Cloth warehouses and feed mills keep asking us for something that takes the lifting out of palletising, and I want to rent it to them by the month. Think of an air-powered lifting arm that one person guides by hand, with tongs for rolls 330 to 400 mm across and filled sacks about 500 mm wide, 50 kg at most. It should pick up from the floor and stack to 1.4 m, out to 2.5 m from the middle of its base and over at least 240° around it. The operator must be able to turn the load a quarter turn, and getting the arm moving shouldn't take more than 50 N. We'd build 120 a year, at under 8,000 euros each.

Customers won't let us drill floors or hang things from roofs, and some ceilings are 3.6 m. So it stands by itself on 1.3 by 1.2 m at most, and needs 1.5 times the tipping moment in hand at full load and reach. A normal hand pallet truck moves it: forks 540 mm over the outside, each 160 mm wide, 85 mm high when down and 190 mm when up. Our tail lift limits it to 1,600 kg. It has to come apart to go through a 2.1 m high door.

There's a hose with 6 to 7 bar at every site, but no power socket we can count on, and there's dust. Rental people will drag it, bump it and overload it, so the structure should stand twice the load. A burst hose or lost air mustn't drop the load. Both hands must be on the controls whenever air moves anything (ISO 13851).

**Design reasoning**

**What the load asks for**

The load is 50 kg and I allow 40 kg for swivel, hoist and tongs, so 90 kg (883 N) hangs from the arm's tip. Air does the lifting and gripping; hands do the swinging.

**1. Ballast takes the place of anchors**
- With no bolts in floor or roof, weight must hold the arm up. Ten steel slabs, 900 x 350 x 38.1 mm, weigh about 940 kg. The same weight in concrete needs 0.39 m³ of the box's 0.47 m³ and leaves little room to lay hoses and reach the air reservoir.
- The worst direction is square to a long side, where the feet stand 480 mm from the middle. Base, ballast and column, about 1,300 kg, restore 1,300 x 0.48 = 624 kg m. Load and arms tip with about 320 kg m. That is a factor of about 1.9.
- The frame's underside is at 195 mm, out of reach of a truck that lifts to 190. Four bearers therefore reach down to 155 mm, which lifts the feet 35 mm clear.

**2. A fixed column with a hinge at its side**
- A turning column gives a full circle, but needs a large bearing at its foot and a rotary air joint. A hinge 195 mm from the axis of a fixed column gives ±135° and uses the same bearings as the elbow.
- The hinge carries 3.9 kN m of tilt. The column, 150 x 150 x 6 mm, sees 4.2 kN m with the offset, or 28 MPa. Stiffness sizes it: its head leans about 0.2°.
- It bolts on at 1,040 mm, with twelve M12 bolts, so the machine passes low doors in sections. Both spring pins stand on the hinge's side, so it goes on one way only.

**3. Two folding links, then a boom**
- A single long jib sweeps a circle and needs a trolley. An inner arm of 1,415 mm, a fork of 350 mm and a boom of 1,560 mm reach 3,325 mm with the boom level and 2,950 mm with it down.
- The inner arm is a 120 x 60 x 5 mm tube over a truss of 40 mm tubes. The tube alone would be strong enough (3.9 kN m / 48 cm³ = 81 MPa), but would bend by about 0.4° and tilt the elbow, which then tends to drift. The truss, with its chord 213 mm below the tube's axis, takes out most of that.

**4. Boom for height, hoist for a straight lift**
- A hoist alone would need 1.4 m of stroke, and no 3.6 m ceiling has room for that above the tongs. A boom alone moves its tip about 380 mm sideways as it rises.
- So the boom, from −41° to +13°, gives 1,360 mm, and a hoist cylinder of 350 mm stroke gives a plumb pick-up.

**5. A lock between moves, instead of floating**
- One cylinder of 100 mm bore pushes the boom. The tip rises 2.5 times as far as the rod moves at the bottom and 3.9 times at the top, so no single pressure balances it throughout. A linkage with a constant ratio would float, but adds links and bearings to wear and to pay for.
- I put a spring-applied 6 kN rod lock on the cylinder. A regulator matches the pressure to the load while the boom stands locked.

**6. Tongs that carry by shape**
- Friction pads would need a hard squeeze, and a roll slips once that squeeze drops a little. Two blades open to about 630 mm and close to about 210 mm, under the roll.
- Each jaw has its own 63 mm cylinder. Stalled on a sack, it presses with 1,870 x 175 / 309 = 1,060 N at the blade's edge.
- That pulls each frame leg outward with about 1.2 kN, 263 mm below its bar: 0.32 kN m, or about 135 MPa. Hence S355 tube, bent in one piece with no weld at the knees.

**What each axis needs and has**

- **Swing:** 3.9 kN m over bearings 378 mm apart is 10 kN each, on 32007 tapered rollers good for over 40 kN.
- **Elbow:** 1.9 kN m over 154 mm is 12 kN, on the same bearings. The 35 mm shaft bends with 7.6 kN x 50 mm, or 90 MPa, in 42CrMo4.
- **Brakes on both:** two lined shoes under a 400 N spring give about 24 N m at a friction of 0.4. That holds the loaded arm on a slope of 0.35° at the swing and 0.7° at the elbow, so the base has levelling feet.
- **Boom:** the worst place is the top: 1,416 N m / 0.387 m = 3.7 kN, about 4 kN with friction. The cylinder gives 4.7 kN at 0.6 MPa. The 60 x 40 x 4 mm tube sees most at the rod's lugs with the boom level: 883 N x 0.615 m and its own weight make 0.56 kN m, or about 55 MPa.
- **Hoist:** 87 kg hangs on its air, 853 N; it pulls 1,680 N. Two crossed pins above it keep a push on the handle from bending its bare rod.

**Air, hoses and two thumbs**

- Piloted check valves sit in the cylinders' own ports, so a burst hose traps the air. A 5 litre reservoir lets the operator set the load down when the supply fails.
- The hoist's end switches stop its piston short of the caps, so its pressure weighs the load. Above 0.4 MPa, or 77 kg, lifting is cut. Release passes only when the tongs rest.
- The enabling button is 264 mm from the nearest command button, too far for one hand.
- The feed hose rises inside the column and crosses each hinge in a guide on the shaft's head. A steel tether, shorter than the hoses, stops the tool from winding them up.

**Making 120 a year under the cost aim**

At this volume no casting tool pays, so the structure is stock steel, cut and welded.
- **Sawn and coped tube, S235:** base, column, arms, boom. Few sections, used again and again.
- **Laser-cut plate, some folded:** walls, lids, cheeks, jaws, blades.
- **Turned:** sleeves, shafts, pins, spacers. The sleeves' bearing seats are bored after welding. Hinge plates and eyes are bored 0.2 mm loose and welded on a mandrel.
- **Bought:** four cylinders, rod lock, valves, pendant, bearings, bushes, seals, reservoir and hoses, and an oil damper that isn't in the model yet.

**Assembly and service**

1. Weld, finish-bore and paint each weldment.
2. Fit feet and reservoir, lead the reservoir's hoses up inside the pedestal, then fit slabs and lids.
3. Draw those hoses through the column and bolt it on; fit the filter and inlet valve.
4. Put bearings, seals and brakes on the inner arm, slide it between the plates, drop in the shaft and set the preload with the nut below. Hang the fork likewise.
5. Pin on the boom, the lift cylinder and the bench-built tool.
6. Lay the other hoses, raise the pressure slowly, set throttles and brakes, and proof-load.

For service, a lockable valve dumps the reservoir. Every holding valve and the rod lock have a manual release. With their springs run solid, the brakes hold the arms for transport.

**Check against the brief**

- 50 kg at 6 bar: still to be shown; the tightest axis is the boom, 4.7 kN against about 4. That leaves 0.09 MPa for losses on the way and for the drag of the oil damper named below, to be tested.
- Rolls of 330 to 400 mm: met on size, as the blades close from 630 to 210 mm. Sacks: the opening is met, 630 mm for 500, the hold is to be tested.
- Floor to 1.4 m: met; the blades reach the floor and 1.64 m.
- 2.5 m from the middle: met; 2.8 m at the worst angle, boom down.
- 240°: met, 264° seen from the middle at that reach.
- Quarter turn: the swivel has no stop; the hose loop is to be tested.
- Push under 50 N: about 21 N for one hinge with the arm folded; both together to be tested.
- Ceiling: met, 3.2 m of 3.6 with the boom up.
- Footprint: met, 1,153 x 1,010 mm over dump valve and feet, of 1,300 x 1,200.
- Tipping: met, about 1.9 against 1.5.
- Pallet truck: met with the feet screwed in, and with 30 mm beside each fork.
- 1,600 kg: met on paper. My first estimate is 1,260 kg; the steel as sized adds up to about 1,420. To be weighed.
- 2.1 m door: met; the base is 1.05 m high and the column 1.56 m long.
- Twice the load: the sections above allow it; with every stress doubled, the inner arm's tube sees 162 of 235 MPa and the tong frame 270 of 355. The rod lock is the tightest, 6 kN against 5.6 with the boom up, on estimated masses; lock and welds to be proof-loaded, and a stronger lock fitted if it slips.
- Burst hose, lost air: provided for, to be tested.
- No power socket: met; everything runs on air.
- Dust: swing and elbow have lip seals, the jaws' bushes have none; to be tested. Feed dust can explode: whether the machine must work in such a zone is still to be asked of the buyer.
- ISO 13851: the spacing is met, 264 mm against 260, the timing is to be tested.
- 8,000 euros: not costed; steel, hours and bought parts must be priced before release. Stock tube, shared hinge parts and standard cylinders serve it.

Trade-offs, of which the first two stay open until the damper is in:
- The load doesn't float. When the lock opens, the tip may step by an estimated 35 mm up or 66 mm down. That can trap a hand or a foot, so an oil damper must go beside the lift cylinder, good for the same 5.6 kN as the lock, with valves that let the boom move only the way its button says, and a manual release, so that the boom can still be lowered without air.
- If a load is lost while a boom button is held, the tip jumps up before the lock bites. The same damper must hold the boom to its working speed then, to be tested by dropping a load.
- The tip can't come nearer the swing hinge than about 1.1 m with the boom down, or 1.35 m with it level.
- Rolls packed tight leave little room for the blades. I don't know yet what gap the customers' stacks have; if it is too small, the jaws must become slimmer.

A boom that starts and stops without a jump is therefore missed: the model that follows has no oil damper. On the lift cylinder's pins it needs the same 425 mm stroke, and beside that cylinder's 112 mm caps its axis lies some 90 mm from the boom's middle. There 5.6 kN puts about 0.5 kN m of twist and side bending into boom and upright. Pins, brackets and tubes have to be worked out for that, and so do the damper's valves, their air signals and its drag. Until it is drawn in and tested, I won't release the machine.

design.py (build123d, millimetres) builds the pieces and their assembly, and ends with product, the parts list, where each made piece names the folder of its shop programs. Its other words: bodies: what moves as one, the first standing still; joins: how the copies of a body hold; joints: a tree, each at 0 in the pose drawn; stops: copies that meet at the end of a range; loops: pins that close a linkage; cables: drawn only; order: each copy with the way it comes from, and how far; show: about six seconds of the product at work; carries: the load of its use; yearly: how many are made in a year; spec: the ratings, loads, sizes and flows of such a product; drives: what moves each axis; tools: tool points with their payload; tolerances: datums, sizes and fits that matter, by piece. Part 1 of 4:

FILE: design.py
"""Pneumatic folding-arm manipulator, 50 kg, on a ballast base, with roll and sack tongs."""

from collections import namedtuple
from math import acos, asin, atan2, cos, degrees, dist, hypot, pi, radians, sin, sqrt, tan

from build123d import *


def polar(length, angle):
    return length * cos(radians(angle)), length * sin(radians(angle))


def corner_angle(a, b, opposite):
    """The angle between the sides a and b of a triangle."""
    return degrees(acos((a * a + b * b - opposite * opposite) / (2 * a * b)))


# ---------------------------------------------------------------- stock
T3, T5, T8, T13, T16, T38 = 3.04, 4.76, 7.94, 12.7, 15.88, 38.1  # sheet and plate
Tube = namedtuple("Tube", "w h wall")  # corners are 2 x wall outside
BASE_TUBE, COLUMN_TUBE, POST_TUBE = Tube(80, 80, 4), Tube(150, 150, 6), Tube(50, 50, 4)
SILL_TUBE, ARM_TUBE, BRACE_TUBE = Tube(50, 100, 3), Tube(60, 120, 5), Tube(40, 40, 4)
BOOM_TUBE, FRAME_TUBE = Tube(40, 60, 4), Tube(30, 30, 3)
CLEAR = {4: 4.5, 5: 5.5, 8: 9, 10: 11, 12: 13.5, 16: 17.5}  # clearance holes by thread

# ---------------------------------------------------------------- base
BASE_L, BASE_W = 1100, 1000
FRAME_BOTTOM = 195
FRAME_TOP = FRAME_BOTTOM + BASE_TUBE.h
LEG_X, LEG_Y = (BASE_L - BASE_TUBE.w) / 2, (BASE_W - BASE_TUBE.w) / 2
FOOT_H, FOOT_D, FOOT_THREAD, FOOT_STUD = 12, 50, 16, 60  # levelling feet at their lowest, each with a lock nut
FOOT_OUT = 20  # the feet stand toward the legs' outer corners, for a wider stance
LEG_FOOT = FOOT_H + FOOT_THREAD / 2
LEG_L = FRAME_BOTTOM - LEG_FOOT - T16
STRAP_W, STRAP_REACH, STRAP_BOTTOM, STRAP_R = 60, 170, 30, 12
STRAP_FOLD = (STRAP_REACH - STRAP_R - T8, FRAME_BOTTOM - STRAP_BOTTOM - STRAP_R - T8, 90, STRAP_R, T8, STRAP_W)
CROSS_L = LEG_X - (BASE_TUBE.w + COLUMN_TUBE.w) / 2  # cross frame round the pedestal's foot
CROSS_W = LEG_Y - (BASE_TUBE.w + COLUMN_TUBE.w) / 2
BEARER_L, BEARER_Y = 260, 220  # a pallet truck comes in from a long side and lifts the base by these
BOX_X, BOX_Y, DECK = 540, 490, 735
FLOOR_L, FLOOR_W, FLOOR_TOP = 960, 890, FRAME_TOP + T8
TIE_PLATE_W, DRAIN_D = 260, 20  # ties the cross beams together under the pedestal
POST_X, POST_Y, POST_TOP = T5 - BOX_X + POST_TUBE.w / 2, BOX_Y - T5 - POST_TUBE.w / 2, 1000
POST_FACE = POST_X + POST_TUBE.w / 2
POST_GAP = 2 * POST_Y - POST_TUBE.w
SILL_TOP, RAIL_Z = 805, 968
STAY_L = -COLUMN_TUBE.w / 2 - POST_X - BRACE_TUBE.w / 2
LEDGE_W, LEDGE_T = 30, 8
SIDE_LEDGE_L, END_LEDGE_L = BOX_X - T5 - POST_FACE, 910
LID_THREAD, LID_GAP, LID_NOTCH = 8, 0.5, COLUMN_TUBE.w / 2 + 2
LID_SCREW_X = [-440 + 320 * k for k in range(4)]
LID_SCREW_Y = BOX_Y - T5 - LEDGE_W / 2
END_SCREW_X, END_SCREW_Y = [POST_FACE + LEDGE_W / 2, BOX_X - T5 - LEDGE_W / 2], 60
LID_SCREWS = [(x, LID_SCREW_Y) for x in LID_SCREW_X] + [(x, END_SCREW_Y) for x in END_SCREW_X]
SLAB_L, SLAB_W, SLAB_Y, SLABS = 900, 350, 278, 5
SLAB_BOLT_X, SLAB_HOLE, SLAB_EYE_X, SLAB_EYE = 300, 22, 150, 16
TANK_X, TANK_D, TANK_L, TANK_FOOT_Y = 310, 140, 380, 88
TANK_AXIS, DUMP_Z, TANK_BOSS = TANK_D / 2 + 10, 15, TANK_L / 2 + 8  # gauge and dump valve screw into the tank's end
GAUGE_HOLE, DUMP_HOLE = 58, 30  # they come out through the front wall
UNIT_SCREWS = [(TANK_X + i * TANK_L / 4, j * TANK_FOOT_Y) for i in (-1, 1) for j in (-1, 1)]
SLAB_BOLTS = [(i * SLAB_BOLT_X, j * SLAB_Y) for j in (-1, 1) for i in (-1, 1)]

# ---------------------------------------------------------------- column
COLUMN_FACE = COLUMN_TUBE.w / 2
FLANGE_Z, FLANGE_W, FLANGE_BORE, COLUMN_TOP = 1040, 230, 70, 2600
FLANGE_BOLT_ROW, FLANGE_BOLT_PITCH = 95, 60
FLANGE_BOLTS = [p for side in (-1, 1) for k in (-1, 0, 1)
                for p in ((side * FLANGE_BOLT_ROW, k * FLANGE_BOLT_PITCH), (k * FLANGE_BOLT_PITCH, side * FLANGE_BOLT_ROW))]
# Both spring pins stand on the hinge's side: the column goes on one way only, and one jig drills both flanges from their joint faces
DOWEL_D, DOWEL_L, DOWELS = 10, 28, [(46, j * 46) for j in (-1, 1)]
RIB_W, RIB_H, RIB_TOE = 54, 80, 5
RIB_ROOT = (COLUMN_FACE - 2 * COLUMN_TUBE.wall) * sqrt(2) + 2 * COLUMN_TUBE.wall
PEDESTAL_L = FLANGE_Z - T16 - FRAME_BOTTOM
COLUMN_FOOT = FLANGE_Z + T16
COLUMN_L = COLUMN_TOP - T16 - COLUMN_FOOT
HOSE_HOLE, BASE_HOSE_Z, INLET_HOSE_Z, TOP_HOSE_Z = 32, 560, 1420, 2530
FILTER_X, FILTER_Y, FILTER_Z = COLUMN_FACE + 32, 35, 1320
FILTER_SCREWS = [(FILTER_Y + j * 14, FILTER_Z + 100) for j in (-1, 1)]
SWING_X, NOSE_R = 195, 45
SHELF_TOP, SHELF_L, SHELF_W = 2160, 166, 110
SHELF_HORN = 5  # its root is as wide as the column and hugs the corners, so that the side walls take the hinge's thrust
GUSSET_L, GUSSET_H, GUSSET_GAP = 158, 116, 80
BRACKET_W, BRACKET_T, BRACKET_L = 60, 6, 130  # an angle on the column, each leg parallel to the arm at one end of its swing
BRACKET_X = COLUMN_FACE + (BRACKET_W + BRACKET_T) / sqrt(2)
BUFFER_L, BUFFER_W, BUFFER_T, BUFFER_BASE, BUFFER_AT = 104, 50, 18, 4, 35  # the pads stop the loaded arm from 0.4 m/s within 2 degrees
BUFFER_SCREWS = [(i * 32, 0) for i in (-1, 1)]

# ---------------------------------------------------------------- swing and elbow: one set of parts
SHAFT_D, CUP_D, CONE_W, CUP_W, SEAL_W = 35, 62, 18, 14, 7  # tapered roller bearing 32007, lip seal 45 x 62 x 7
Taper = namedtuple("Taper", "bore outer width cup")
HINGE_BEARING = Taper(SHAFT_D, CUP_D, CONE_W, CUP_W)
SLEEVE_D, SLEEVE_BORE, SEAT_D, SEAT_DEPTH = 80, 56, CUP_D - 0.05, 26  # the cups are pressed in
HEAD_D, HEAD_FLAT, FLAT_L, SHAFT_PLAY = 45, 20.5, 14, 0.02
HEAD_LEAD = 3.5  # leads the head into the upper seal against its lip, DIN 3760
HEAD_PROUD, SPANNER, SPANNER_H = 12, 36, 10  # flats, to hold and clock the shaft while its nut sets the bearings
GUIDE_THREAD, GUIDE_TAP, GUIDE_Z = 8, 12, 11  # the feed hose crosses each axis in a guide on the shaft's head, above all that swings
WELD_PLAY = 0.2  # plates and eyes are bored loose, and welded on a mandrel
HEAD_BORE, SHANK_BORE = HEAD_D + WELD_PLAY, SHAFT_D + WELD_PLAY
SHAFT_THREAD, SHAFT_PITCH, SHAFT_THREAD_L = 24, 1.5, 40
SLEEVE_GAP = 4
CONE_DEPTH = SEAT_DEPTH - CONE_W
RING_H = SLEEVE_GAP + CONE_DEPTH
SET_THREAD, NIPPLE_THREAD, NIPPLE_PITCH = 8, 8, 1
SWING_SLEEVE_L, ELBOW_SLEEVE_L = 412, 188
SWING_NIPPLE_Z, ELBOW_NIPPLE_Z = 200, 94
SWING_RANGE = ELBOW_RANGE = 135
# Two lined shoes, hinged on an anchor and drawn together by a spring with 400 N, brake each sleeve with 25 N m. Wear of 0.5 on both linings takes 13% off that.
# With the spring run solid, they hold the joint for transport
DRUM_D, DRUM_L, LINING_T, LINING_ARC = 78, 18, 3, 120  # the sleeve's lower end is turned, and stays bare
SHOE_R, SHOE_LIFT, SHOE_PLAY, SHOE_FLOAT = 53, 5, 0.3, 1.5
ANCHOR_X, ANCHOR_D, ANCHOR_FOOT, ANCHOR_SPIGOT, SWING_ANCHOR_ANGLE = 68, 12, 22, 10, 210
FORK_REACH, FORK_W, LAP_T, LAP_Y = 84, 32, 7.8, 18
SLIT_W, LUGS_W, LUGS_REACH, BRAKE_BOLT_R = 10, 34, 74, 63
SPRING_D, SPRING_FREE, SPRING_L = 16, 51, 36

# ---------------------------------------------------------------- inner arm
ARM_L, ARM_TOP = 1415, 2548
ARM_Z = ARM_TOP - ARM_TUBE.h / 2
ARM_START, TRUSS_START = 28, 35.5  # the tubes are sawn here, then coped to the sleeves
CHORD_Z, TAIL_Z = 2275, ARM_TOP - ARM_TUBE.h - BRACE_TUBE.h / 2
KNEE_X, RISER_ANGLE, STRUT_X = 705, 27, 440
RISER_L = (TAIL_Z - CHORD_Z) / sin(radians(RISER_ANGLE))
TAIL_L = ARM_L - KNEE_X - RISER_L * cos(radians(RISER_ANGLE))
STRUT_L = TAIL_Z - CHORD_Z
ARM_CLIPS, CLIP_THREAD, CLIP_H, CLIP_WAY = [160, 480, 865, 1250], 4, 13, 11.5

# ---------------------------------------------------------------- outer arm
ELBOW_ANGLE = -83
EYE_D, FORK_START = 64, 21.5
FORK_BOTTOM, FORK_TOP = 2310, 2610
ELBOW_SLEEVE_Z = FORK_BOTTOM + POST_TUBE.h + SLEEVE_GAP
UPRIGHT_X, UPRIGHT_TOP = 270, 2835
UPRIGHT_BACK = UPRIGHT_X - POST_TUBE.w / 2
BRACE_X, BRACE_ANGLE, BRACE_CLIP = 86, 50, 100
BRACE_L = (UPRIGHT_BACK - BRACE_X) / cos(radians(BRACE_ANGLE))
STOP_D, STOP_DROP, STOP_SLEEVE_D, STOP_SLEEVE_L = 30, 38, 40, 26  # the elbow's stop
STOP_X = (ARM_TUBE.w + STOP_SLEEVE_D) / 2 / sin(radians(ELBOW_RANGE))
VENT_X, VENT_D = 105, 6
VALVE_X, VALVE_L, VALVE_W, VALVE_H, VALVE_SEAT, VALVE_THREAD = 200, 70, 52, 44, 28, 4  # the lift valve block, behind the upper fork tube
VALVE_SCREWS = [(i * 24, -6) for i in (-1, 1)]
PIVOT_X, PIVOT_Z, CHEEK_R, CHEEK_BACK = 350, 2805, 30, 256
HEEL_X, HEEL_Z, HEEL_R = 317, 2320, 22  # the lift cylinder's rear pin
HEEL_BOLT_Z, HEEL_BOLT_R, BOLT_SLEEVE_D = [2332, 2366], 19, 18
PIN_D, SMALL_PIN_D, PIN_PLAY, BOLT_PLAY = 20, 16, 0.05, 0.03
FORK_GRIP = POST_TUBE.w + 2 * T8
FORK_PLAY = 1.5  # beside an eye in its fork, for tube, weld and paint
BUSH_D, BUSH_FLANGE_D, BUSH_FLANGE_T, BUSH_PRESS = 24, 28, 2, 0.05  # on the boom's bolt and the jaws' axles

# ---------------------------------------------------------------- boom
BOOM_L, BOOM_ANGLE, BOOM_TAIL, BOOM_NOSE = 1560, 40.5, 34, 32
HUB_D, HUB_L, BOOM_BUSH_L = 40, POST_TUBE.w - 2 * BUSH_FLANGE_T - FORK_PLAY, 20
HUB_HOLE, SPACER_D = HUB_D + 0.2, 30
BOLT_FLATS, BOLT_HEAD, BOLT_NECK, BOLT_THREAD, BOLT_PITCH, BOLT_THREAD_L = 27, 9, 15, 12, 1.75, 22
BOLT_SHANK = 1 + T8 + POST_TUBE.w  # the nut clamps the far cheek to the shank's shoulder, and the head stands 1 off the near one
LUG_X, LUG_DROP, LUG_R, LUG_W, LUG_LAP = 945, 58, 22, 64, 22
BOOM_CLIPS = [150 + 410 * k for k in range(4)]
SLOT_W, SLOT_BACK = 31.5, 36  # the hanger's way through the bottom wall
TIP_X, TIP_Z = PIVOT_X + polar(BOOM_L, -BOOM_ANGLE)[0], PIVOT_Z + polar(BOOM_L, -BOOM_ANGLE)[1]

# ---------------------------------------------------------------- air cylinders and their rod ends
Size = namedtuple("Size", "bore wall cap cap_l ties tie_d body rod nose thread thread_l nut boss port eye eye_w reach")
SC100 = Size(100, 3, 112, 38, 84, 10, 113, 25, 60, 20, 40, 10, 46, 21, PIN_D, 32, 48)  # ports G1/2, rear eye CA
SC63 = Size(63, 2.5, 75, 30, 56, 8, 96, 20, 25, 16, 32, 8, 38, 16.7, SMALL_PIN_D, 39.6, 32)  # ports G3/8, rear eye MP4
BOSS_L, SWITCH_GAP = 15, 10  # the hoist's end switches stop the piston short of the caps
LOCK_D, LOCK_L, LOCK_NOSE, LOCK_PORT = 92, 52, 14, 63
LOCK_FLANGE, TIE_NUT_H, TIE_NUT_TAP = 16, 3, 16  # four screws hold the lock to the tie rods' nuts
PIPE_1_8, LOAD_PIPE_Z = 9.7, 9  # a second port in the hoist's front cap, for the pipe that tells the load
ROD_PITCH, ROD_SET = 1.5, 2  # thread left showing behind a lock nut, to set the length
RodEnd = namedtuple("RodEnd", "bore width ring ring_w ball reach shank depth")
SI20, SI16 = RodEnd(PIN_D, 25, 50, 18, 35, 77, 30, 33), RodEnd(SMALL_PIN_D, 21, 42, 15, 29, 64, 24, 28)
LIFT_STROKE, HOIST_STROKE, GRIP_STROKE = 425, 350, 125
PRESSURE, AIR_BORE = 0.6, 8  # MPa; the main passages

LUG_REACH, LUG_ANGLE = hypot(LUG_X, LUG_DROP), BOOM_ANGLE + degrees(atan2(LUG_DROP, LUG_X))
LUG_AT = PIVOT_X + polar(LUG_REACH, -LUG_ANGLE)[0], PIVOT_Z + polar(LUG_REACH, -LUG_ANGLE)[1]
LIFT_SPAN = dist((HEEL_X, HEEL_Z), LUG_AT)
LIFT_TILT = degrees(atan2(HEEL_Z - LUG_AT[1], LUG_AT[0] - HEEL_X))
LIFT_SHUT = SC100.reach + SC100.body + LIFT_STROKE + SC100.nose + SC100.nut + SI20.reach
LIFT_OUT = LIFT_SPAN - LIFT_SHUT

# ---------------------------------------------------------------- swivel, measured down from the tip pin
NECK_D, NECK_TOP, SWIVEL_D, SWIVEL_TOP, SWIVEL_FLANGE = 30, 17, 64, 60, 8
SWIVEL_SCREWS = [polar(26.5, 60 * k) for k in range(6)]
HANGER_BUSH_D, HANGER_BUSH_L = 20, 30
THRUST_D, THRUST_H, SPINDLE_D, SPIGOT_H = 42, 11, 25, 3  # thrust bearing 51105
POCKET_D, POCKET_DEPTH, HOUSING_H, SPINDLE_BUSH_D, SPINDLE_BUSH_L = 42.2, 24.5, 42, 28, 15
SPINDLE_HEAD_D, SPINDLE_HEAD_H = 38, 10
SPINDLE_PLAY = 0.06  # room for the zinc, and for the bush, which closes as it is pressed in
# The swivel has no stop, so that no torque reaches the hoist's rod. A coated steel tether, shorter than the hoses, runs with them from the boom to the tongs' head:
# if the tool is turned on and on, it winds round the hoist and draws taut before they do
TETHER_D, TETHER_HOLE, TETHER_R = 3, 8, 10
TETHER_LUG_X, TETHER_LUG_DROP, TETHER_LUG_W, TETHER_EAR = BOOM_L - 100, 10, 30, (45, 50)
HOUSING_TOP = SWIVEL_TOP + SWIVEL_FLANGE
THRUST_TOP = HOUSING_TOP + POCKET_DEPTH - THRUST_H
# Two crossed pins let the tool swing every way, so that a push on the handle can't bend the hoist's rod
CROSS_PIN_D, CROSS_TOP, CROSS_PITCH, CARDAN_RANGE = 10, 132, 37, 102
TONGUE_W, TONGUE_END, TONGUE_BACK, TONGUE_BEVEL = 10, 11, 17, 4  # from the pin
LINK_W, LINK_END, LINK_SLOT, LINK_THROAT = 25, 10, TONGUE_W + 0.3, 15.5
CROSS_GRIP = LINK_W + 0.5
SPINDLE_L = CROSS_TOP + TONGUE_END - THRUST_TOP
ROD_EYE_L, ROD_EYE_TAP = 51, 24
EYE_PIN_D, EYE_PIN_L, EYE_PIN_Z = 4, 24, 13  # the rod is drilled through the eye once that is set, and pinned; from the eye's foot
CARDAN_Z = TIP_Z - CROSS_TOP - CROSS_PITCH

# ---------------------------------------------------------------- tongs: x across the jaws, y along the roll
TOOL_ANGLE, TOOL_LEAN = 79, 2.3  # the handle's weight leans the hanging tool
HOIST_Z, HOIST_FLANGE_T = 950, 10
HOIST_SCREWS = [(i * 49, j * 28) for i in (-1, 1) for j in (-1, 1)]
HOIST_SHOULDER = CARDAN_Z - ROD_EYE_L - SC63.nut - ROD_SET
HOIST_OUT = HOIST_SHOULDER - HOIST_Z - SC63.body - HOIST_STROKE - SC63.nose
TOP_PLATE_L, TOP_PLATE_W = 120, 80
TOP_PLATE_Z = HOIST_Z - HOIST_FLANGE_T - T13
BUNDLE_X, BUNDLE_D, BUNDLE_CLIP_T, BUNDLE_TAP = 20, 20.4, 2, 10  # a clip on the top plate takes the pull of the hoses
SPINE_Z, FRAME_Y = 680, 160
SPINE_TOP, SPINE_END = SPINE_Z + BOOM_TUBE.h / 2, FRAME_Y + FRAME_TUBE.w / 2
EAR_X, EAR_Z, EAR_R, EAR_RISE = 92, 857, 20, 40
EAR_FACED_X, EAR_RELIEF = 66, 0.7  # the ears' ends are faced inside, so that the cylinders' eyes go in after welding and paint
WEB_L, WEB_H = 90, 90
END_TOP_W, END_FOOT_W, END_FOOT, FRAME_BOLT_X = 170, 64, 75, 60
CRUSH_SLEEVE_D = 14  # welded through the tubes, where bolts would crush them
BAR_X, BAR_Z = 185, SPINE_TOP + FRAME_TUBE.h / 2
LEG_SLOPE, LEG_REACH, LEG_TOE, PLUG_PRESS = 68, 284, 32, 0.5
FRAME_R = 3 * FRAME_TUBE.h  # the frames are bent in one piece, with no weld at the knees
FRAME_FOOT = polar(LEG_REACH + LEG_TOE, -LEG_SLOPE)
FRAME_PATH = [(-BAR_X - FRAME_FOOT[0], 0, FRAME_FOOT[1]), (-BAR_X, 0, 0), (BAR_X, 0, 0), (BAR_X + FRAME_FOOT[0], 0, FRAME_FOOT[1])]
AXLE_HOLE = PIN_D + 0.5  # the play takes up the twist of two bent and bolted frames
AXLE_X, AXLE_Z = BAR_X + polar(LEG_REACH, -LEG_SLOPE)[0], BAR_Z + polar(LEG_REACH, -LEG_SLOPE)[1]
FINGER_Y = FRAME_Y - FRAME_TUBE.w / 2 - BUSH_FLANGE_T - FORK_PLAY  # outer face
FINGER_W, FINGER_HUB_R, KNEE_R, FINGER_X, FINGER_KNEE, FINGER_TIP = 28, 22, 19, 54, 100, 252
LEVER_L, LEVER_SLOPE, LEVER_R, LEVER_GAP = 175, 68, 17, SI16.width + 2
LEVER_EYE = polar(LEVER_L, LEVER_SLOPE)
LEVER_HUB_R, LEVER_HOLLOW_R = 27, 40  # the levers carry the whole of the cylinder's torque past the axle, and taper from there without a notch
TIE_D, TIE_L = 20, 2 * FINGER_Y + 2
BLADE_L, BLADE_TOP, BLADE_FLAT, BLADE_LIP, BLADE_ANGLE, BLADE_R = 490, 205, 65, 38, 25, 5
BLADE_FOLD = (BLADE_FLAT, BLADE_LIP, BLADE_ANGLE, BLADE_R, T3, BLADE_L, 15)  # round corners, so that they snag neither cloth nor hands
TOE_L, TOE_R = 30, 3  # fingers and levers run on round the blade's bend, and are welded to its lip
GRIP_SPAN = dist((EAR_X, EAR_Z), (AXLE_X + LEVER_EYE[0], AXLE_Z + LEVER_EYE[1]))
GRIP_TILT = degrees(atan2(EAR_Z - AXLE_Z - LEVER_EYE[1], AXLE_X + LEVER_EYE[0] - EAR_X))
GRIP_SHUT = SC63.reach + SC63.body + GRIP_STROKE + SC63.nose + ROD_SET + SC63.nut + SI16.reach
GRIP_OUT = GRIP_SPAN - GRIP_SHUT

# ---------------------------------------------------------------- handle
HANDLE_PLATE_L, HANDLE_PLATE_H, HANDLE_BOLT_Y = 170, 56, 25
HANDLE_Y, HANDLE_ROOT, HANDLE_KNEE, HANDLE_SLOPE, HANDLE_REACH = 62, BOOM_TUBE.w / 2 + T8, 235, 55, 492
STRUT_D, STRUT_WALL, STRUT_SHORT, GRIP_D, GRIP_WALL, BEND_R = 20, 3, 5, 25, 2, 50
GRIP_Y, GRIP_L = 190, 110  # the hands go on the cross bar, 100 above the blades' edges; its turned-down ends keep it off the deck
STRUT_KNEE, STRUT_END = HANDLE_KNEE - HANDLE_ROOT, polar(HANDLE_REACH - STRUT_SHORT, -HANDLE_SLOPE)
STRUT_PATH = [(0, 0, 0), (STRUT_KNEE, 0, 0), (STRUT_KNEE + STRUT_END[0], 0, STRUT_END[1])]
GRIP_PATH = [(GRIP_L, -GRIP_Y, 0), (0, -GRIP_Y, 0), (0, GRIP_Y, 0), (GRIP_L, GRIP_Y, 0)]
PENDANT_X, PENDANT_W, PENDANT_H, PENDANT_PLATE_L = 418, 44, 28, 230  # the buttons are on the handle
PENDANT_SCREWS, PENDANT_PLUG_X, TIES = [(i * 95, 0) for i in (-1, 1)], HANDLE_Y, [80, 230]
ENABLE_X, COMMAND_X, BUTTON_PITCH = -130, 180, 30  # 264 from the enabling button's edge to the nearest other, ISO 13851
WELL_D, WELL_H, HOOD_W, HOOD_H, GUARD_T = 26, 10, 50, 38, 3  # each command button is sunk in a well, and the enabling one lies under a hood
ISLAND_Y, ISLAND_RISE, ISLAND_L, ISLAND_W, ISLAND_H = 88, 5, 96, 60, 50  # it stands above the spine's underside, where the roll bears
ISLAND_STACK, ISLAND_THREAD, ISLAND_SEAT, ISLAND_SCREW_Y = 50, 4, 50, [ISLAND_Y - 38, ISLAND_Y + 38]
MULTICORE_D, MULTI_THREAD, MULTI_SOCKET_H, MULTI_PLUG_L = 14, 24, 10, 38  # seven 4 mm tubes in one sheath, with a keyed plug at each end


# ================================================================ sketches and features that many pieces share
def tube_section(size, plane=Plane.YZ):
    with BuildSketch(plane) as section:
        RectangleRounded(size.w, size.h, 2 * size.wall)
        RectangleRounded(size.w - 2 * size.wall, size.h - 2 * size.wall, size.wall, mode=Mode.SUBTRACT)
    return section.sketch


def tube(size, x0, x1, start=0, end=0):
    """Box tube along X from x0 to x1. An end's angle moves the cut along X by its tangent times z."""
    with BuildPart() as bar:
        extrude(Pos(x0 - size.h, 0, 0) * tube_section(size), amount=x1 - x0 + 2 * size.h)
        split(bisect_by=Plane((x0, 0, 0), z_dir=(1, 0, -tan(radians(start)))), keep=Keep.TOP)
        split(bisect_by=Plane((x1, 0, 0), z_dir=(1, 0, -tan(radians(end)))), keep=Keep.BOTTOM)
    return bar.part


def belt(*wheels):
    """The outline of a belt run anticlockwise round wheels (x, y, r). r = 0 is a corner, r < 0 a hollow."""
    runs = []
    for (x0, y0, r0), (x1, y1, r1) in zip(wheels, wheels[1:] + wheels[:1]):
        way = atan2(y1 - y0, x1 - x0) + asin((r0 - r1) / hypot(x1 - x0, y1 - y0))
        runs.append(((x0 + r0 * sin(way), y0 - r0 * cos(way)), (x1 + r1 * sin(way), y1 - r1 * cos(way)), (cos(way), sin(way))))
    with BuildSketch() as outline:
        with BuildLine():
            for (a, b, way), (c, _, _) in zip(runs, runs[1:] + runs[:1]):
                Line(a, b)
                if dist(b, c) > 1e-6:
                    TangentArc(b, c, tangent=way)
        make_face()
    return outline.sketch


def half_section(points):
    """A turned piece's section from points (diameter, z)."""
    with BuildSketch(Plane.XZ) as section:
        Polygon(*[(d / 2, z) for d, z in points], align=None)
    return section.sketch


def turned(points):
    with BuildPart() as piece:
        revolve(half_section(points), Axis.Z)
    return piece.part


def ring_points(outer, bore, height, edge=0.5):
    return [(bore + 2 * edge, 0), (outer - 2 * edge, 0), (outer, edge), (outer, height - edge), (outer - 2 * edge, height),
            (bore + 2 * edge, height), (bore, height - edge), (bore, edge)]


def holes(d, points, normal=(0, 0, 1), depth=None):
    """Holes square to a face of the piece being built; right through, if no depth is given."""
    for point in points:
        with Locations(Plane(Vector(*point), z_dir=normal)):
            Hole(d / 2, depth)


def peg(d, length, point, way=(0, 0, 1), mode=Mode.ADD):
    """A round boss on the piece being built."""
    with Locations(Plane(Vector(*point), z_dir=way)):
        Cylinder(d / 2, length, align=(Align.CENTER, Align.CENTER, Align.MIN), mode=mode)


def block(x, y, z, mode=Mode.ADD):
    """A block on the piece being built, between the limits in x, y and z."""
    with Locations((x[0], y[0], z[0])):
        Box(x[1] - x[0], y[1] - y[0], z[1] - z[0], align=Align.MIN, mode=mode)


def hexagon(flats, z0, z1, mode=Mode.ADD):
    with BuildSketch(Plane.XY.offset(z0)) as section:
        RegularPolygon(flats / 2, 6, major_radius=False)
    extrude(section.sketch, amount=z1 - z0, mode=mode)


def panel(length, width, thickness, corner=0):
    """A plate about the origin, on z = 0."""
    with BuildPart() as plate:
        with BuildSketch():
            RectangleRounded(length, width, corner) if corner else Rectangle(length, width)
        extrude(amount=thickness)
    return plate.part


def gusset(length, height, toe=RIB_TOE):
    with BuildPart() as plate:
        with BuildSketch():
            Polygon((0, 0), (length, 0), (length, toe), (toe, height), (0, height), align=None)
        extrude(amount=T8)
    return plate.part


def folded(flat, leg, angle, radius, thickness, width, corner=0):
    """Sheet on z = 0 that runs along X for flat, turns up by angle, and runs on for leg."""
    with BuildPart() as sheet:
        with BuildSketch():
            Rectangle(flat, width, align=(Align.MIN, Align.CENTER))
        extrude(amount=thickness)
        revolve(faces().sort_by(Axis.X)[-1], Axis((flat, 0, thickness + radius), (0, -1, 0)), angle)
        way = Vector(cos(radians(angle)), 0, sin(radians(angle)))
        extrude(max(faces().filter_by(GeomType.PLANE), key=lambda face: face.normal_at().dot(way)), amount=leg)
        if corner:
            ends = faces().sort_by(Axis.X)[0], faces().sort_by(Axis((0, 0, 0), way))[-1]
            fillet([edge for end in ends for edge in end.edges().sort_by(SortBy.LENGTH)[:2]], corner)
    return sheet.part


def bent(section, radius, corners):
    """Tube through corners that lie in one plane."""
    first, second = Vector(corners[1]) - Vector(corners[0]), Vector(corners[2]) - Vector(corners[1])
    with BuildPart() as bar:
        with BuildLine() as path:
            FilletPolyline(*corners, radius=radius)
        sweep(Plane(corners[0], x_dir=first.cross(second), z_dir=first) * section, path=path.line)
    return bar.part


def bent_tube(d, wall, *corners):
    with BuildSketch() as section:
        Circle(d / 2)
        Circle(d / 2 - wall, mode=Mode.SUBTRACT)
    return bent(section.sketch, BEND_R, corners)


# ================================================================ base
def make_long_rail():
    return tube(BASE_TUBE, -LEG_X, LEG_X, -45, 45)


def make_short_rail():
    return tube(BASE_TUBE, -LEG_Y, LEG_Y, -45, 45)


def make_base_leg():
    return tube(BASE_TUBE, 0, LEG_L)


def make_foot_plate():
    with BuildPart() as plate:
        add(panel(BASE_TUBE.w, BASE_TUBE.h, T16, 2 * BASE_TUBE.wall))
        holes(FOOT_THREAD, [(FOOT_OUT, FOOT_OUT)])
    return plate.part


def make_fork_strap():
    return folded(*STRAP_FOLD)


def make_long_cross_beam():
    return tube(BASE_TUBE, 0, CROSS_L)


def make_short_cross_beam():
    return tube(BASE_TUBE, 0, CROSS_W)


def make_bearer():
    return tube(ARM_TUBE, 0, BEARER_L)


def make_pedestal():
    with BuildPart() as pedestal:
        add(tube(COLUMN_TUBE, 0, PEDESTAL_L))
        holes(HOSE_HOLE, [(BASE_HOSE_Z - FRAME_BOTTOM, 0, COLUMN_FACE)], depth=2 * COLUMN_TUBE.wall)
    return pedestal.part


def make_tie_plate():
    with BuildPart() as plate:
        add(panel(TIE_PLATE_W, TIE_PLATE_W, T8, 20))
        holes(DRAIN_D, [(0, 0)])
    return plate.part


def make_floor_plate():
    with BuildPart() as plate:
        with BuildSketch():
            RectangleRounded(FLOOR_L, FLOOR_W, 5)
            RectangleRounded(COLUMN_TUBE.w + 2, COLUMN_TUBE.h + 2, 2 * COLUMN_TUBE.wall, mode=Mode.SUBTRACT)
        extrude(amount=T8)
        holes(CLEAR[16], SLAB_BOLTS)
        holes(8, UNIT_SCREWS)
    return plate.part


def make_side_wall():
    return panel(2 * BOX_X, DECK - FRAME_TOP, T5)


def make_front_wall():
    floor = FLOOR_TOP - (DECK + FRAME_TOP) / 2
    with BuildPart() as wall:
        add(panel(2 * (BOX_Y - T5), DECK - FRAME_TOP, T5))
        holes(GAUGE_HOLE, [(0, floor + TANK_AXIS)])
        holes(DUMP_HOLE, [(0, floor + DUMP_Z)])
    return wall.part


def make_back_wall():
    return panel(2 * (BOX_Y - T5), SILL_TOP - FRAME_TOP, T5)


def make_rail_post():
    return tube(POST_TUBE, 0, POST_TOP - T3 - FRAME_TOP)


def make_tube_cap():
    return panel(POST_TUBE.w, POST_TUBE.h, T3, 2 * POST_TUBE.wall)


def make_sill():
    return tube(SILL_TUBE, -POST_GAP / 2, POST_GAP / 2)


def make_push_rail():
    return tube(BRACE_TUBE, -POST_GAP / 2, POST_GAP / 2)


def make_rail_stay():
    return tube(BRACE_TUBE, 0, STAY_L)


def make_side_ledge():
    with BuildPart() as bar:
        Box(SIDE_LEDGE_L, LEDGE_W, LEDGE_T, align=(Align.MIN, Align.CENTER, Align.CENTER))
        holes(LID_THREAD, [(x - POST_FACE, 0) for x in LID_SCREW_X])
    return bar.part


def make_end_ledge():
    with BuildPart() as bar:
        Box(END_LEDGE_L, LEDGE_W, LEDGE_T)
        holes(LID_THREAD, [(j * END_SCREW_Y, 0) for j in (-1, 1)])
    return bar.part


def make_lid_half():
    with BuildPart() as lid:
        with BuildSketch():
            with Locations((POST_FACE + 2 * LID_GAP, LID_GAP)):
                Rectangle(BOX_X - POST_FACE - 2 * LID_GAP, BOX_Y - LID_GAP, align=Align.MIN)
            RectangleRounded(2 * LID_NOTCH, 2 * LID_NOTCH, 2 * COLUMN_TUBE.wall, mode=Mode.SUBTRACT)
        extrude(amount=T5)
        holes(CLEAR[8] + 1, LID_SCREWS)
    return lid.part


def make_ballast_slab():
    with BuildPart() as slab:
        add(panel(SLAB_L, SLAB_W, T38, 20))
        holes(SLAB_HOLE, [(i * SLAB_BOLT_X, 0) for i in (-1, 1)])
        holes(SLAB_EYE, [(i * SLAB_EYE_X, 0) for i in (-1, 1)])  # tapped for the crane's eye bolts
    return slab.part


# ================================================================ column
def make_flange():
    """Its top is the joint face."""
    with BuildPart() as flange:
        add(panel(FLANGE_W, FLANGE_W, T16, 6))
        holes(FLANGE_BORE, [(0, 0)])
        holes(CLEAR[12], FLANGE_BOLTS)
        holes(DOWEL_D, DOWELS)
    return flange.part


def make_flange_rib():
    return gusset(RIB_W, RIB_H)


def make_column():
    """Lies along X; +Z is the face that carries the hinge, -Y the one that the hoses pass."""
    with BuildPart() as column:
        add(tube(COLUMN_TUBE, 0, COLUMN_L))
        wall = 2 * COLUMN_TUBE.wall
        holes(HOSE_HOLE, [(z - COLUMN_FOOT, -COLUMN_FACE, 0) for z in (INLET_HOSE_Z, TOP_HOSE_Z)], (0, -1, 0), wall)
        holes(5, [(z - COLUMN_FOOT, -y, COLUMN_FACE) for y, z in FILTER_SCREWS], depth=wall)
    return column.part


def make_cap_plate():
    corner = 2 * COLUMN_TUBE.wall
    c = COLUMN_FACE - corner
    with BuildPart() as plate:
        extrude(belt((-c, -c, corner), (c, -c, corner), (SWING_X, 0, NOSE_R), (c, c, corner), (-c, c, corner)), amount=T16)
        holes(HEAD_BORE, [(SWING_X, 0)])
        peg(SET_THREAD, NOSE_R, (SWING_X, 0, T16 / 2), (1, 0, 0), Mode.SUBTRACT)
    return plate.part


SHELF_ANCHOR = SWING_X - COLUMN_FACE + polar(ANCHOR_X, SWING_ANCHOR_ANGLE)[0], polar(ANCHOR_X, SWING_ANCHOR_ANGLE)[1]


def make_hinge_shelf():
    with BuildPart() as shelf:
        w, root = SHELF_W / 2, COLUMN_TUBE.h / 2
        with BuildSketch():
            add(belt((-SHELF_HORN, -root, 0), (0, -root, 0), (SHELF_L - 8, 8 - w, 8), (SHELF_L - 8, w - 8, 8), (0, root, 0), (-SHELF_HORN, root, 0)))
            with Locations((-COLUMN_FACE, 0)):
                RectangleRounded(COLUMN_TUBE.w, COLUMN_TUBE.h, 2 * COLUMN_TUBE.wall, mode=Mode.SUBTRACT)
        extrude(amount=T16)
        holes(SHANK_BORE, [(SWING_X - COLUMN_FACE, 0)])
        holes(ANCHOR_SPIGOT, [SHELF_ANCHOR])
    return shelf.part


def make_shelf_gusset():
    return gusset(GUSSET_L, GUSSET_H)


def make_buffer_bracket():
    """Lies along X, with its legs toward +Y and +Z."""
    w, t = BRACKET_W, BRACKET_T
    with BuildPart() as bracket:
        with BuildSketch(Plane.YZ):
            Polygon((0, 0), (w, 0), (w, t), (t, t), (t, w), (0, w), align=None)
        extrude(amount=BRACKET_L / 2, both=True)
        holes(8, [(x, BUFFER_AT, 0) for x, _ in BUFFER_SCREWS])
        holes(8, [(x, 0, BUFFER_AT) for x, _ in BUFFER_SCREWS], (0, 1, 0))
    return bracket.part


# ================================================================ swing and elbow
SLEEVE_SEAT = [(SEAT_D + 2, 0), (SEAT_D, 1), (SEAT_D, SEAT_DEPTH), (SLEEVE_BORE, SEAT_DEPTH)]
DRUM = [(DRUM_D - 1, 0), (DRUM_D, 0.5), (DRUM_D, DRUM_L), (SLEEVE_D, DRUM_L + 1)]


def sleeve(length, nipple):
    with BuildPart() as barrel:
        revolve(half_section([*DRUM[::-1], *SLEEVE_SEAT, *[(d, length - z) for d, z in SLEEVE_SEAT[::-1]], (SLEEVE_D, length)]), Axis.Z)
        peg(NIPPLE_THREAD, SLEEVE_D, (0, 0, nipple), (0, 1, 0), Mode.SUBTRACT)
    return barrel.part


def make_swing_sleeve():
    return sleeve(SWING_SLEEVE_L, SWING_NIPPLE_Z)


def make_elbow_sleeve():
    return sleeve(ELBOW_SLEEVE_L, ELBOW_NIPPLE_Z)


def threaded_end(d, thread, pitch, root, tip):
    """Section points from a shank of diameter d down over the relief at root to the thread's tip."""
    core = thread - 1.5 * pitch
    return [(d, root + 1), (d - 2, root), (core, root), (core, root - 2 * pitch), (thread, root - 2.75 * pitch),
            (thread, tip + 0.75 * pitch), (core, tip), (0, tip)]


Shaft = namedtuple("Shaft", "head shank screw")  # z = 0 is the shoulder on the upper cone
SWING_SHOULDER = SHELF_TOP + SLEEVE_GAP + SWING_SLEEVE_L - CONE_DEPTH
ELBOW_SHOULDER = ELBOW_SLEEVE_Z + ELBOW_SLEEVE_L - CONE_DEPTH
SWING_SHAFT = Shaft(COLUMN_TOP + HEAD_PROUD - SWING_SHOULDER, SWING_SHOULDER - SHELF_TOP + T16 - 3, COLUMN_TOP - T16 / 2 - SWING_SHOULDER)
ELBOW_SHAFT = Shaft(FORK_TOP + HEAD_PROUD - ELBOW_SHOULDER, ELBOW_SHOULDER - FORK_BOTTOM - 3, FORK_TOP - POST_TUBE.h / 2 - ELBOW_SHOULDER)


def shaft_points(size):
    head, shank = HEAD_D - 2 * SHAFT_PLAY, SHAFT_D - SHAFT_PLAY
    return [(0, size.head), (head - 3, size.head), (head, size.head - 1.5), (head, HEAD_LEAD), (head - HEAD_LEAD, 0), (shank, 0),
            *threaded_end(shank, SHAFT_THREAD, SHAFT_PITCH, -size.shank, -size.shank - SHAFT_THREAD_L)]


def hinge_shaft(size):
    with BuildPart() as shaft:
        revolve(half_section(shaft_points(size)), Axis.Z)
        block((HEAD_FLAT, HEAD_D), (-HEAD_D, HEAD_D), (size.screw - FLAT_L / 2, size.screw + FLAT_L / 2), Mode.SUBTRACT)
        for x in ((SPANNER / 2, HEAD_D), (-HEAD_D, -SPANNER / 2)):
            block(x, (-HEAD_D, HEAD_D), (size.head - SPANNER_H, size.head), Mode.SUBTRACT)
        holes(GUIDE_THREAD, [(0, 0, size.head)], depth=GUIDE_TAP)
    return shaft.part


def make_swing_shaft():
    return hinge_shaft(SWING_SHAFT)


def make_elbow_shaft():
    return hinge_shaft(ELBOW_SHAFT)


THRUST_RING = (HEAD_D, SHAFT_D + 0.1, RING_H)


def make_cone_ring():
    return turned(ring_points(*THRUST_RING))


def make_brake_shoe():
    """It lies toward +Y. Its fork, toward +X, straddles the anchor, and is halved to lap that of the other shoe."""
    with BuildPart() as shoe:
        with BuildSketch():
            Circle(SHOE_R)
            with Locations((0, SLIT_W / 2)):
                Rectangle(2 * LUGS_REACH, SHOE_R, align=(Align.CENTER, Align.MIN), mode=Mode.INTERSECT)
                RectangleRounded(LUGS_REACH, (LUGS_W - SLIT_W) / 2, 3, align=(Align.MAX, Align.MIN))
            RectangleRounded(FORK_REACH, FORK_W, 3, align=(Align.MIN, Align.CENTER))
            Circle(DRUM_D / 2 + LINING_T, mode=Mode.SUBTRACT)
            fillet(vertices().sort_by_distance((0, -SHOE_R))[:2], 2)
            with Locations((FORK_REACH, 0)):
                SlotCenterToCenter(2 * (FORK_REACH - ANCHOR_X + SHOE_FLOAT), ANCHOR_D + SHOE_PLAY, mode=Mode.SUBTRACT)
        extrude(amount=T16)
        block((0, FORK_REACH), (-FORK_W, LAP_Y), (LAP_T, T16), Mode.SUBTRACT)
        holes(CLEAR[8], [(-BRAKE_BOLT_R, 0, T16 / 2)], (0, 1, 0))
    return shoe.part


ANCHOR_WAIST = SHOE_LIFT - SHOE_PLAY, SHOE_LIFT + T16 + SHOE_PLAY
ANCHOR = [(0, ANCHOR_WAIST[1] + 3), (ANCHOR_FOOT - 1, ANCHOR_WAIST[1] + 3), (ANCHOR_FOOT, ANCHOR_WAIST[1] + 2.5),
          (ANCHOR_FOOT, ANCHOR_WAIST[1]), (ANCHOR_D, ANCHOR_WAIST[1]), (ANCHOR_D, ANCHOR_WAIST[0]), (ANCHOR_FOOT, ANCHOR_WAIST[0]),
          (ANCHOR_FOOT, 0), (ANCHOR_SPIGOT - 0.1, 0), (ANCHOR_SPIGOT - 0.1, -4.5), (ANCHOR_SPIGOT - 1.1, -5), (0, -5)]


def make_brake_anchor():
    return turned(ANCHOR)


# ================================================================ inner arm
def coped(size, x0, x1, d, axes, end=0):
    """A tube whose ends are hollowed to upright barrels of diameter d."""
    with BuildPart() as bar:
        add(tube(size, x0, x1, end=end))
        holes(d, [(x, 0) for x in axes])
    return bar.part


def make_arm_tube():
    with BuildPart() as arm:
        add(coped(ARM_TUBE, ARM_START, ARM_L - ARM_START, SLEEVE_D, [0, ARM_L]))
        holes(CLIP_THREAD, [(x, 0, ARM_TUBE.h / 2) for x in ARM_CLIPS], depth=2 * ARM_TUBE.wall)
    return arm.part


def make_truss_chord():
    return coped(BRACE_TUBE, TRUSS_START, KNEE_X, SLEEVE_D, [0], -RISER_ANGLE / 2)


def make_truss_riser():
    return tube(BRACE_TUBE, 0, RISER_L, RISER_ANGLE / 2, RISER_ANGLE / 2)


def make_truss_tail():
    return coped(BRACE_TUBE, TRUSS_START, TAIL_L, SLEEVE_D, [0], RISER_ANGLE / 2)


def make_truss_strut():
    return tube(BRACE_TUBE, 0, STRUT_L)


# ================================================================ outer arm
UPPER_EYE, LOWER_EYE = (EYE_D, HEAD_BORE, POST_TUBE.h, 1), (EYE_D, SHANK_BORE, POST_TUBE.h, 1)


def make_upper_eye():
    with BuildPart() as eye:
        revolve(half_section(ring_points(*UPPER_EYE)), Axis.Z)
        peg(SET_THREAD, EYE_D, (0, 0, POST_TUBE.h / 2), (-1, 0, 0), Mode.SUBTRACT)
    return eye.part


def make_lower_eye():
    return turned(ring_points(*LOWER_EYE))


def make_upper_fork_tube():
    with BuildPart() as bar:
        add(coped(POST_TUBE, FORK_START, UPRIGHT_BACK, EYE_D, [0]))
        holes(STOP_D, [(STOP_X, 0)])
        holes(VENT_D, [(VENT_X, -POST_TUBE.w / 2, 0)], (0, -1, 0), 2 * POST_TUBE.wall)
        holes(VALVE_THREAD, [(VALVE_X + x, POST_TUBE.w / 2, z) for x, z in VALVE_SCREWS], (0, 1, 0), 2 * POST_TUBE.wall)
    return bar.part


def make_lower_fork_tube():
    with BuildPart() as bar:
        add(coped(POST_TUBE, FORK_START, UPRIGHT_BACK, EYE_D, [0]))
        holes(ANCHOR_SPIGOT, [(ANCHOR_X, 0, POST_TUBE.h / 2)], depth=2 * POST_TUBE.wall)
    return bar.part


def make_stop_pin():
    with BuildPart() as pin:
        Cylinder(STOP_D / 2, POST_TUBE.h + STOP_DROP, align=(Align.CENTER, Align.CENTER, Align.MIN))
    return pin.part


def make_stop_sleeve():
    with BuildPart() as buffer:
        Cylinder(STOP_SLEEVE_D / 2, STOP_SLEEVE_L, align=(Align.CENTER, Align.CENTER, Align.MIN))
        holes(STOP_D, [(0, 0)])
    return buffer.part


def make_upright():
    with BuildPart() as upright:
        add(tube(POST_TUBE, 0, UPRIGHT_TOP - FORK_BOTTOM))
        holes(BOLT_SLEEVE_D, [(z - FORK_BOTTOM, 0, 0) for z in HEEL_BOLT_Z], (0, 1, 0))
    return upright.part


BOLT_SLEEVE = (BOLT_SLEEVE_D - 0.1, 10.5, POST_TUBE.w)


def make_bolt_sleeve():
    return turned(ring_points(*BOLT_SLEEVE))


def make_fork_brace():
    with BuildPart() as brace:
        add(tube(BRACE_TUBE, 0, BRACE_L, BRACE_ANGLE - 90, BRACE_ANGLE))
        holes(CLIP_THREAD, [(BRACE_CLIP, 0, BRACE_TUBE.h / 2)], depth=2 * BRACE_TUBE.wall)
    return brace.part


def cheek(bore):
    back = CHEEK_BACK - PIVOT_X
    with BuildPart() as plate:
        extrude(belt((back, -CHEEK_R, 0), (0, 0, CHEEK_R), (back, CHEEK_R, 0)), amount=T8)
        holes(bore, [(0, 0)])
    return plate.part


def make_boom_cheek():
    return cheek(PIN_D)


def make_far_boom_cheek():
    return cheek(BOLT_NECK)


HEEL_BOLTS = [(UPRIGHT_X - HEEL_X, z - HEEL_Z) for z in HEEL_BOLT_Z]


def make_heel_cheek():
    with BuildPart() as cheek:
        extrude(belt((0, 0, HEEL_R), *[(*bolt, HEEL_BOLT_R) for bolt in HEEL_BOLTS[::-1]]), amount=T8)
        holes(PIN_D, [(0, 0)])
        holes(10.5, HEEL_BOLTS)
    return cheek.part


# ================================================================ pins: z = 0 is under the head
CLIP_GROOVE, CLIP_D, CLIP_T, CLIP_MOUTH = 12, 23, 1.3, 10.5  # DIN 6799, on a 16 pin
END_PLAY, CLIP_WASHER = 1.2, 3  # the play takes up tube, weld and paint
WASHER_AT = END_PLAY - 0.25
SMALL_CLIP = (8, 16, 1, 7)  # DIN 6799, on a 10 pin
Pin = namedtuple("Pin", "d grip")
HEEL_PIN, LUG_PIN, TIP_PIN = Pin(PIN_D, FORK_GRIP), Pin(PIN_D, BOOM_TUBE.w + 2 * T8), Pin(SMALL_PIN_D, BOOM_TUBE.w)
EAR_PIN, LEVER_PIN = Pin(SMALL_PIN_D, BRACE_TUBE.w + 2 * T8), Pin(SMALL_PIN_D, LEVER_GAP + 2 * T8)
PIN_HEAD, PIN_TAIL = 5, 5

def clip_end(d, z):
    """Section points from a pin's shank at z over the clip's groove to its end. A 20 pin steps down to 16 and takes a washer first."""
    end, step = SMALL_PIN_D - PIN_PLAY, []
    if d > SMALL_PIN_D:
        step, z = [(d - PIN_PLAY, z + 1.5), (d - PIN_PLAY - 2, z + 0.5), (end, z + 0.5)], z - CLIP_WASHER
    foot = z - CLIP_T - 0.05
    return [*step, (end, z), (CLIP_GROOVE, z), (CLIP_GROOVE, foot), (end, foot), (end, z - PIN_TAIL + 1), (end - 2, z - PIN_TAIL), (0, z - PIN_TAIL)]


def pin_points(pin):
    head = pin.d + 8
    return [(0, PIN_HEAD), (head - 2, PIN_HEAD), (head, PIN_HEAD - 1), (head, 0), (pin.d - PIN_PLAY, 0), *clip_end(pin.d, -pin.grip - END_PLAY)]


def make_heel_pin():
    return turned(pin_points(HEEL_PIN))


def make_tip_pin():
    return turned(pin_points(TIP_PIN))


def make_ear_pin():
    return turned(pin_points(EAR_PIN))


def make_lug_pin():
    return turned(pin_points(LUG_PIN))


def make_lever_pin():
    return turned(pin_points(LEVER_PIN))


BOLT_ROOT = 1 - BOLT_SHANK - T8
BOLT_TIP = BOLT_ROOT - BOLT_THREAD_L
BOOM_BOLT = [(PIN_D - BOLT_PLAY, 0), (PIN_D - BOLT_PLAY, 0.5 - BOLT_SHANK), (PIN_D - BOLT_PLAY - 1, -BOLT_SHANK), (BOLT_NECK - BOLT_PLAY, -BOLT_SHANK),
             *threaded_end(BOLT_NECK - BOLT_PLAY, BOLT_THREAD, BOLT_PITCH, BOLT_ROOT, BOLT_TIP)]


def make_boom_bolt():
    with BuildPart() as bolt:
        hexagon(BOLT_FLATS, 0, BOLT_HEAD)
        revolve(half_section([(0, 0), (BOLT_FLATS + 2 * BOLT_HEAD, 0), (BOLT_FLATS - 1, BOLT_HEAD + 0.5), (0, BOLT_HEAD + 0.5)]), Axis.Z, mode=Mode.INTERSECT)
        revolve(half_section([(0, 0), *BOOM_BOLT]), Axis.Z)
    return bolt.part


AXLE_END = clip_end(PIN_D, -SPINE_END - END_PLAY)


def make_jaw_axle():
    return turned([(d, -z) for d, z in AXLE_END[::-1]] + AXLE_END)


# ================================================================ boom
def make_boom_tube():
    with BuildPart() as boom:
        add(tube(BOOM_TUBE, -BOOM_TAIL, BOOM_L + BOOM_NOSE))
        holes(HUB_HOLE, [(0, 0, 0)], (0, 1, 0))
        holes(SMALL_PIN_D, [(BOOM_L, 0, 0)], (0, 1, 0))
        holes(CLIP_THREAD, [(x, 0, BOOM_TUBE.h / 2) for x in BOOM_CLIPS], depth=2 * BOOM_TUBE.wall)
        with BuildSketch(Plane.XY.offset(-BOOM_TUBE.h / 2)):
            with Locations((BOOM_L + BOOM_NOSE, 0)):
                SlotOverall(2 * (BOOM_NOSE + SLOT_BACK), SLOT_W)
        extrude(amount=2 * BOOM_TUBE.wall, mode=Mode.SUBTRACT)
    return boom.part


HUB = (HUB_D, BUSH_D, HUB_L)


def make_boom_hub():
    return turned(ring_points(*HUB))


# The spacers are welded inside the cheeks and lugs; their chamfers lead the cylinder's eyes in.
HEEL_SPACER = (SPACER_D, PIN_D + 0.5, (POST_TUBE.w - SC100.eye_w - FORK_PLAY) / 2, 1)
BALL_SPACER = (SPACER_D, PIN_D + 0.5, (BOOM_TUBE.w - SI20.width - FORK_PLAY) / 2, 1)


def make_heel_spacer():
    return turned(ring_points(*HEEL_SPACER))


def make_ball_spacer():
    return turned(ring_points(*BALL_SPACER))


def make_rod_lug():
    top = LUG_DROP - BOOM_TUBE.h / 2 + LUG_LAP
    with BuildPart() as lug:
        extrude(belt((0, 0, LUG_R), (LUG_W / 2, top, 0), (-LUG_W / 2, top, 0)), amount=T8)
        holes(PIN_D, [(0, 0)])
    return lug.part


def make_tether_lug():
    with BuildPart() as lug:
        extrude(belt((0, 0, TETHER_R), (TETHER_LUG_W / 2, TETHER_LUG_DROP, 0), (-TETHER_LUG_W / 2, TETHER_LUG_DROP, 0)), amount=T5)
        holes(TETHER_HOLE, [(0, 0)])
    return lug.part


# ================================================================ swivel
SPIGOT_D = POCKET_D - 0.1
HANGER_NECK = [(0, NECK_TOP), (NECK_D - 8, NECK_TOP), (NECK_D, NECK_TOP - 4), (NECK_D, 3 - SWIVEL_TOP), (NECK_D + 6, -SWIVEL_TOP),
               (SWIVEL_D - 1, -SWIVEL_TOP), (SWIVEL_D, -SWIVEL_TOP - 0.5)]
HANGER_FOOT = [(SWIVEL_D, 0.5 - HOUSING_TOP), (SWIVEL_D - 1, -HOUSING_TOP), (SPIGOT_D, -HOUSING_TOP), (SPIGOT_D, 0.5 - HOUSING_TOP - SPIGOT_H),
               (SPIGOT_D - 1, -HOUSING_TOP - SPIGOT_H), (0, -HOUSING_TOP - SPIGOT_H)]


def make_hanger():
    with BuildPart() as hanger:
        revolve(half_section(HANGER_NECK + HANGER_FOOT), Axis.Z)
        holes(HANGER_BUSH_D, [(0, 0, 0)], (0, 1, 0))
        holes(CLEAR[5], SWIVEL_SCREWS)
    return hanger.part


HOUSING_BORE = [(POCKET_D + 1, 0), (POCKET_D, -0.5), (POCKET_D, -POCKET_DEPTH), (SPINDLE_BUSH_D + 1, -POCKET_DEPTH),
                (SPINDLE_BUSH_D, -POCKET_DEPTH - 0.5), (SPINDLE_BUSH_D, -HOUSING_H)]
HOUSING_SKIN = [(SWIVEL_D - 4, -HOUSING_H), (SWIVEL_D, 2 - HOUSING_H), (SWIVEL_D, -0.5), (SWIVEL_D - 1, 0)]
HOUSING_TAP = 15


def make_swivel_housing():
    with BuildPart() as housing:
        revolve(half_section(HOUSING_BORE + HOUSING_SKIN), Axis.Z)
        holes(5, SWIVEL_SCREWS, depth=HOUSING_TAP)
    return housing.part


SPINDLE_SHANK = SPINDLE_D - SPINDLE_PLAY
SPINDLE = [(0, SPINDLE_HEAD_H), (SPINDLE_HEAD_D - 2, SPINDLE_HEAD_H), (SPINDLE_HEAD_D, SPINDLE_HEAD_H - 1), (SPINDLE_HEAD_D, 0), (SPINDLE_SHANK, 0),
           (SPINDLE_SHANK, TONGUE_BEVEL - SPINDLE_L), (SPINDLE_SHANK - 2 * TONGUE_BEVEL, -SPINDLE_L), (0, -SPINDLE_L)]
ROD_EYE = [(0, TONGUE_END), (SPINDLE_D - 2 * TONGUE_BEVEL, TONGUE_END), (SPINDLE_D, TONGUE_END - TONGUE_BEVEL), (SPINDLE_D, 0.5 - ROD_EYE_L),
           (SPINDLE_D - 1, -ROD_EYE_L), (0, -ROD_EYE_L)]


def tongue(z, end):
    """Two flats and a hole along X at z, on the piece being built; its end lies up (1) or down (-1)."""
    for x in ((TONGUE_W / 2, SPINDLE_D), (-SPINDLE_D, -TONGUE_W / 2)):
        block(x, (-SPINDLE_D, SPINDLE_D), sorted((z - end * TONGUE_BACK, z + end * TONGUE_END)), Mode.SUBTRACT)
    holes(CROSS_PIN_D, [(0, 0, z)], (1, 0, 0))


def make_swivel_spindle():
    with BuildPart() as spindle:
        revolve(half_section(SPINDLE), Axis.Z)
        tongue(TONGUE_END - SPINDLE_L, -1)
    return spindle.part


def make_cross_link():
    """The upper pin lies along X at z = 0, the lower one along Y."""
    bar, slot = (-LINK_W / 2, LINK_W / 2), (-LINK_SLOT / 2, LINK_SLOT / 2)
    with BuildPart() as link:
        block(bar, bar, (-CROSS_PITCH - LINK_END, LINK_END))
        block(slot, bar, (-LINK_THROAT, LINK_END), Mode.SUBTRACT)
        block(bar, slot, (-CROSS_PITCH - LINK_END, LINK_THROAT - CROSS_PITCH), Mode.SUBTRACT)
        holes(CROSS_PIN_D, [(0, 0, 0)], (1, 0, 0))
        holes(CROSS_PIN_D, [(0, 0, -CROSS_PITCH)], (0, 1, 0))
    return link.part


def make_rod_eye():
    with BuildPart() as eye:
        revolve(half_section(ROD_EYE), Axis.Z)
        tongue(0, 1)
        holes(SC63.thread, [(0, 0, -ROD_EYE_L)], depth=ROD_EYE_TAP)
        holes(EYE_PIN_D, [(0, 0, EYE_PIN_Z - ROD_EYE_L)], (1, 0, 0))
    return eye.part


# ================================================================ tongs
def make_top_plate():
    with BuildPart() as plate:
        with BuildSketch():
            RectangleRounded(TOP_PLATE_L, TOP_PLATE_W, 8)
            with Locations((TETHER_EAR[0], TOP_PLATE_W / 2)):
                SlotCenterToCenter(2 * TETHER_EAR[1] - TOP_PLATE_W, 2 * TETHER_R, rotation=90)
        extrude(amount=T13)
        holes(8, HOIST_SCREWS)
        holes(TETHER_HOLE, [TETHER_EAR])
        holes(5, [(0, TOP_PLATE_W / 2, T13 / 2)], (0, 1, 0), BUNDLE_TAP)
    return plate.part
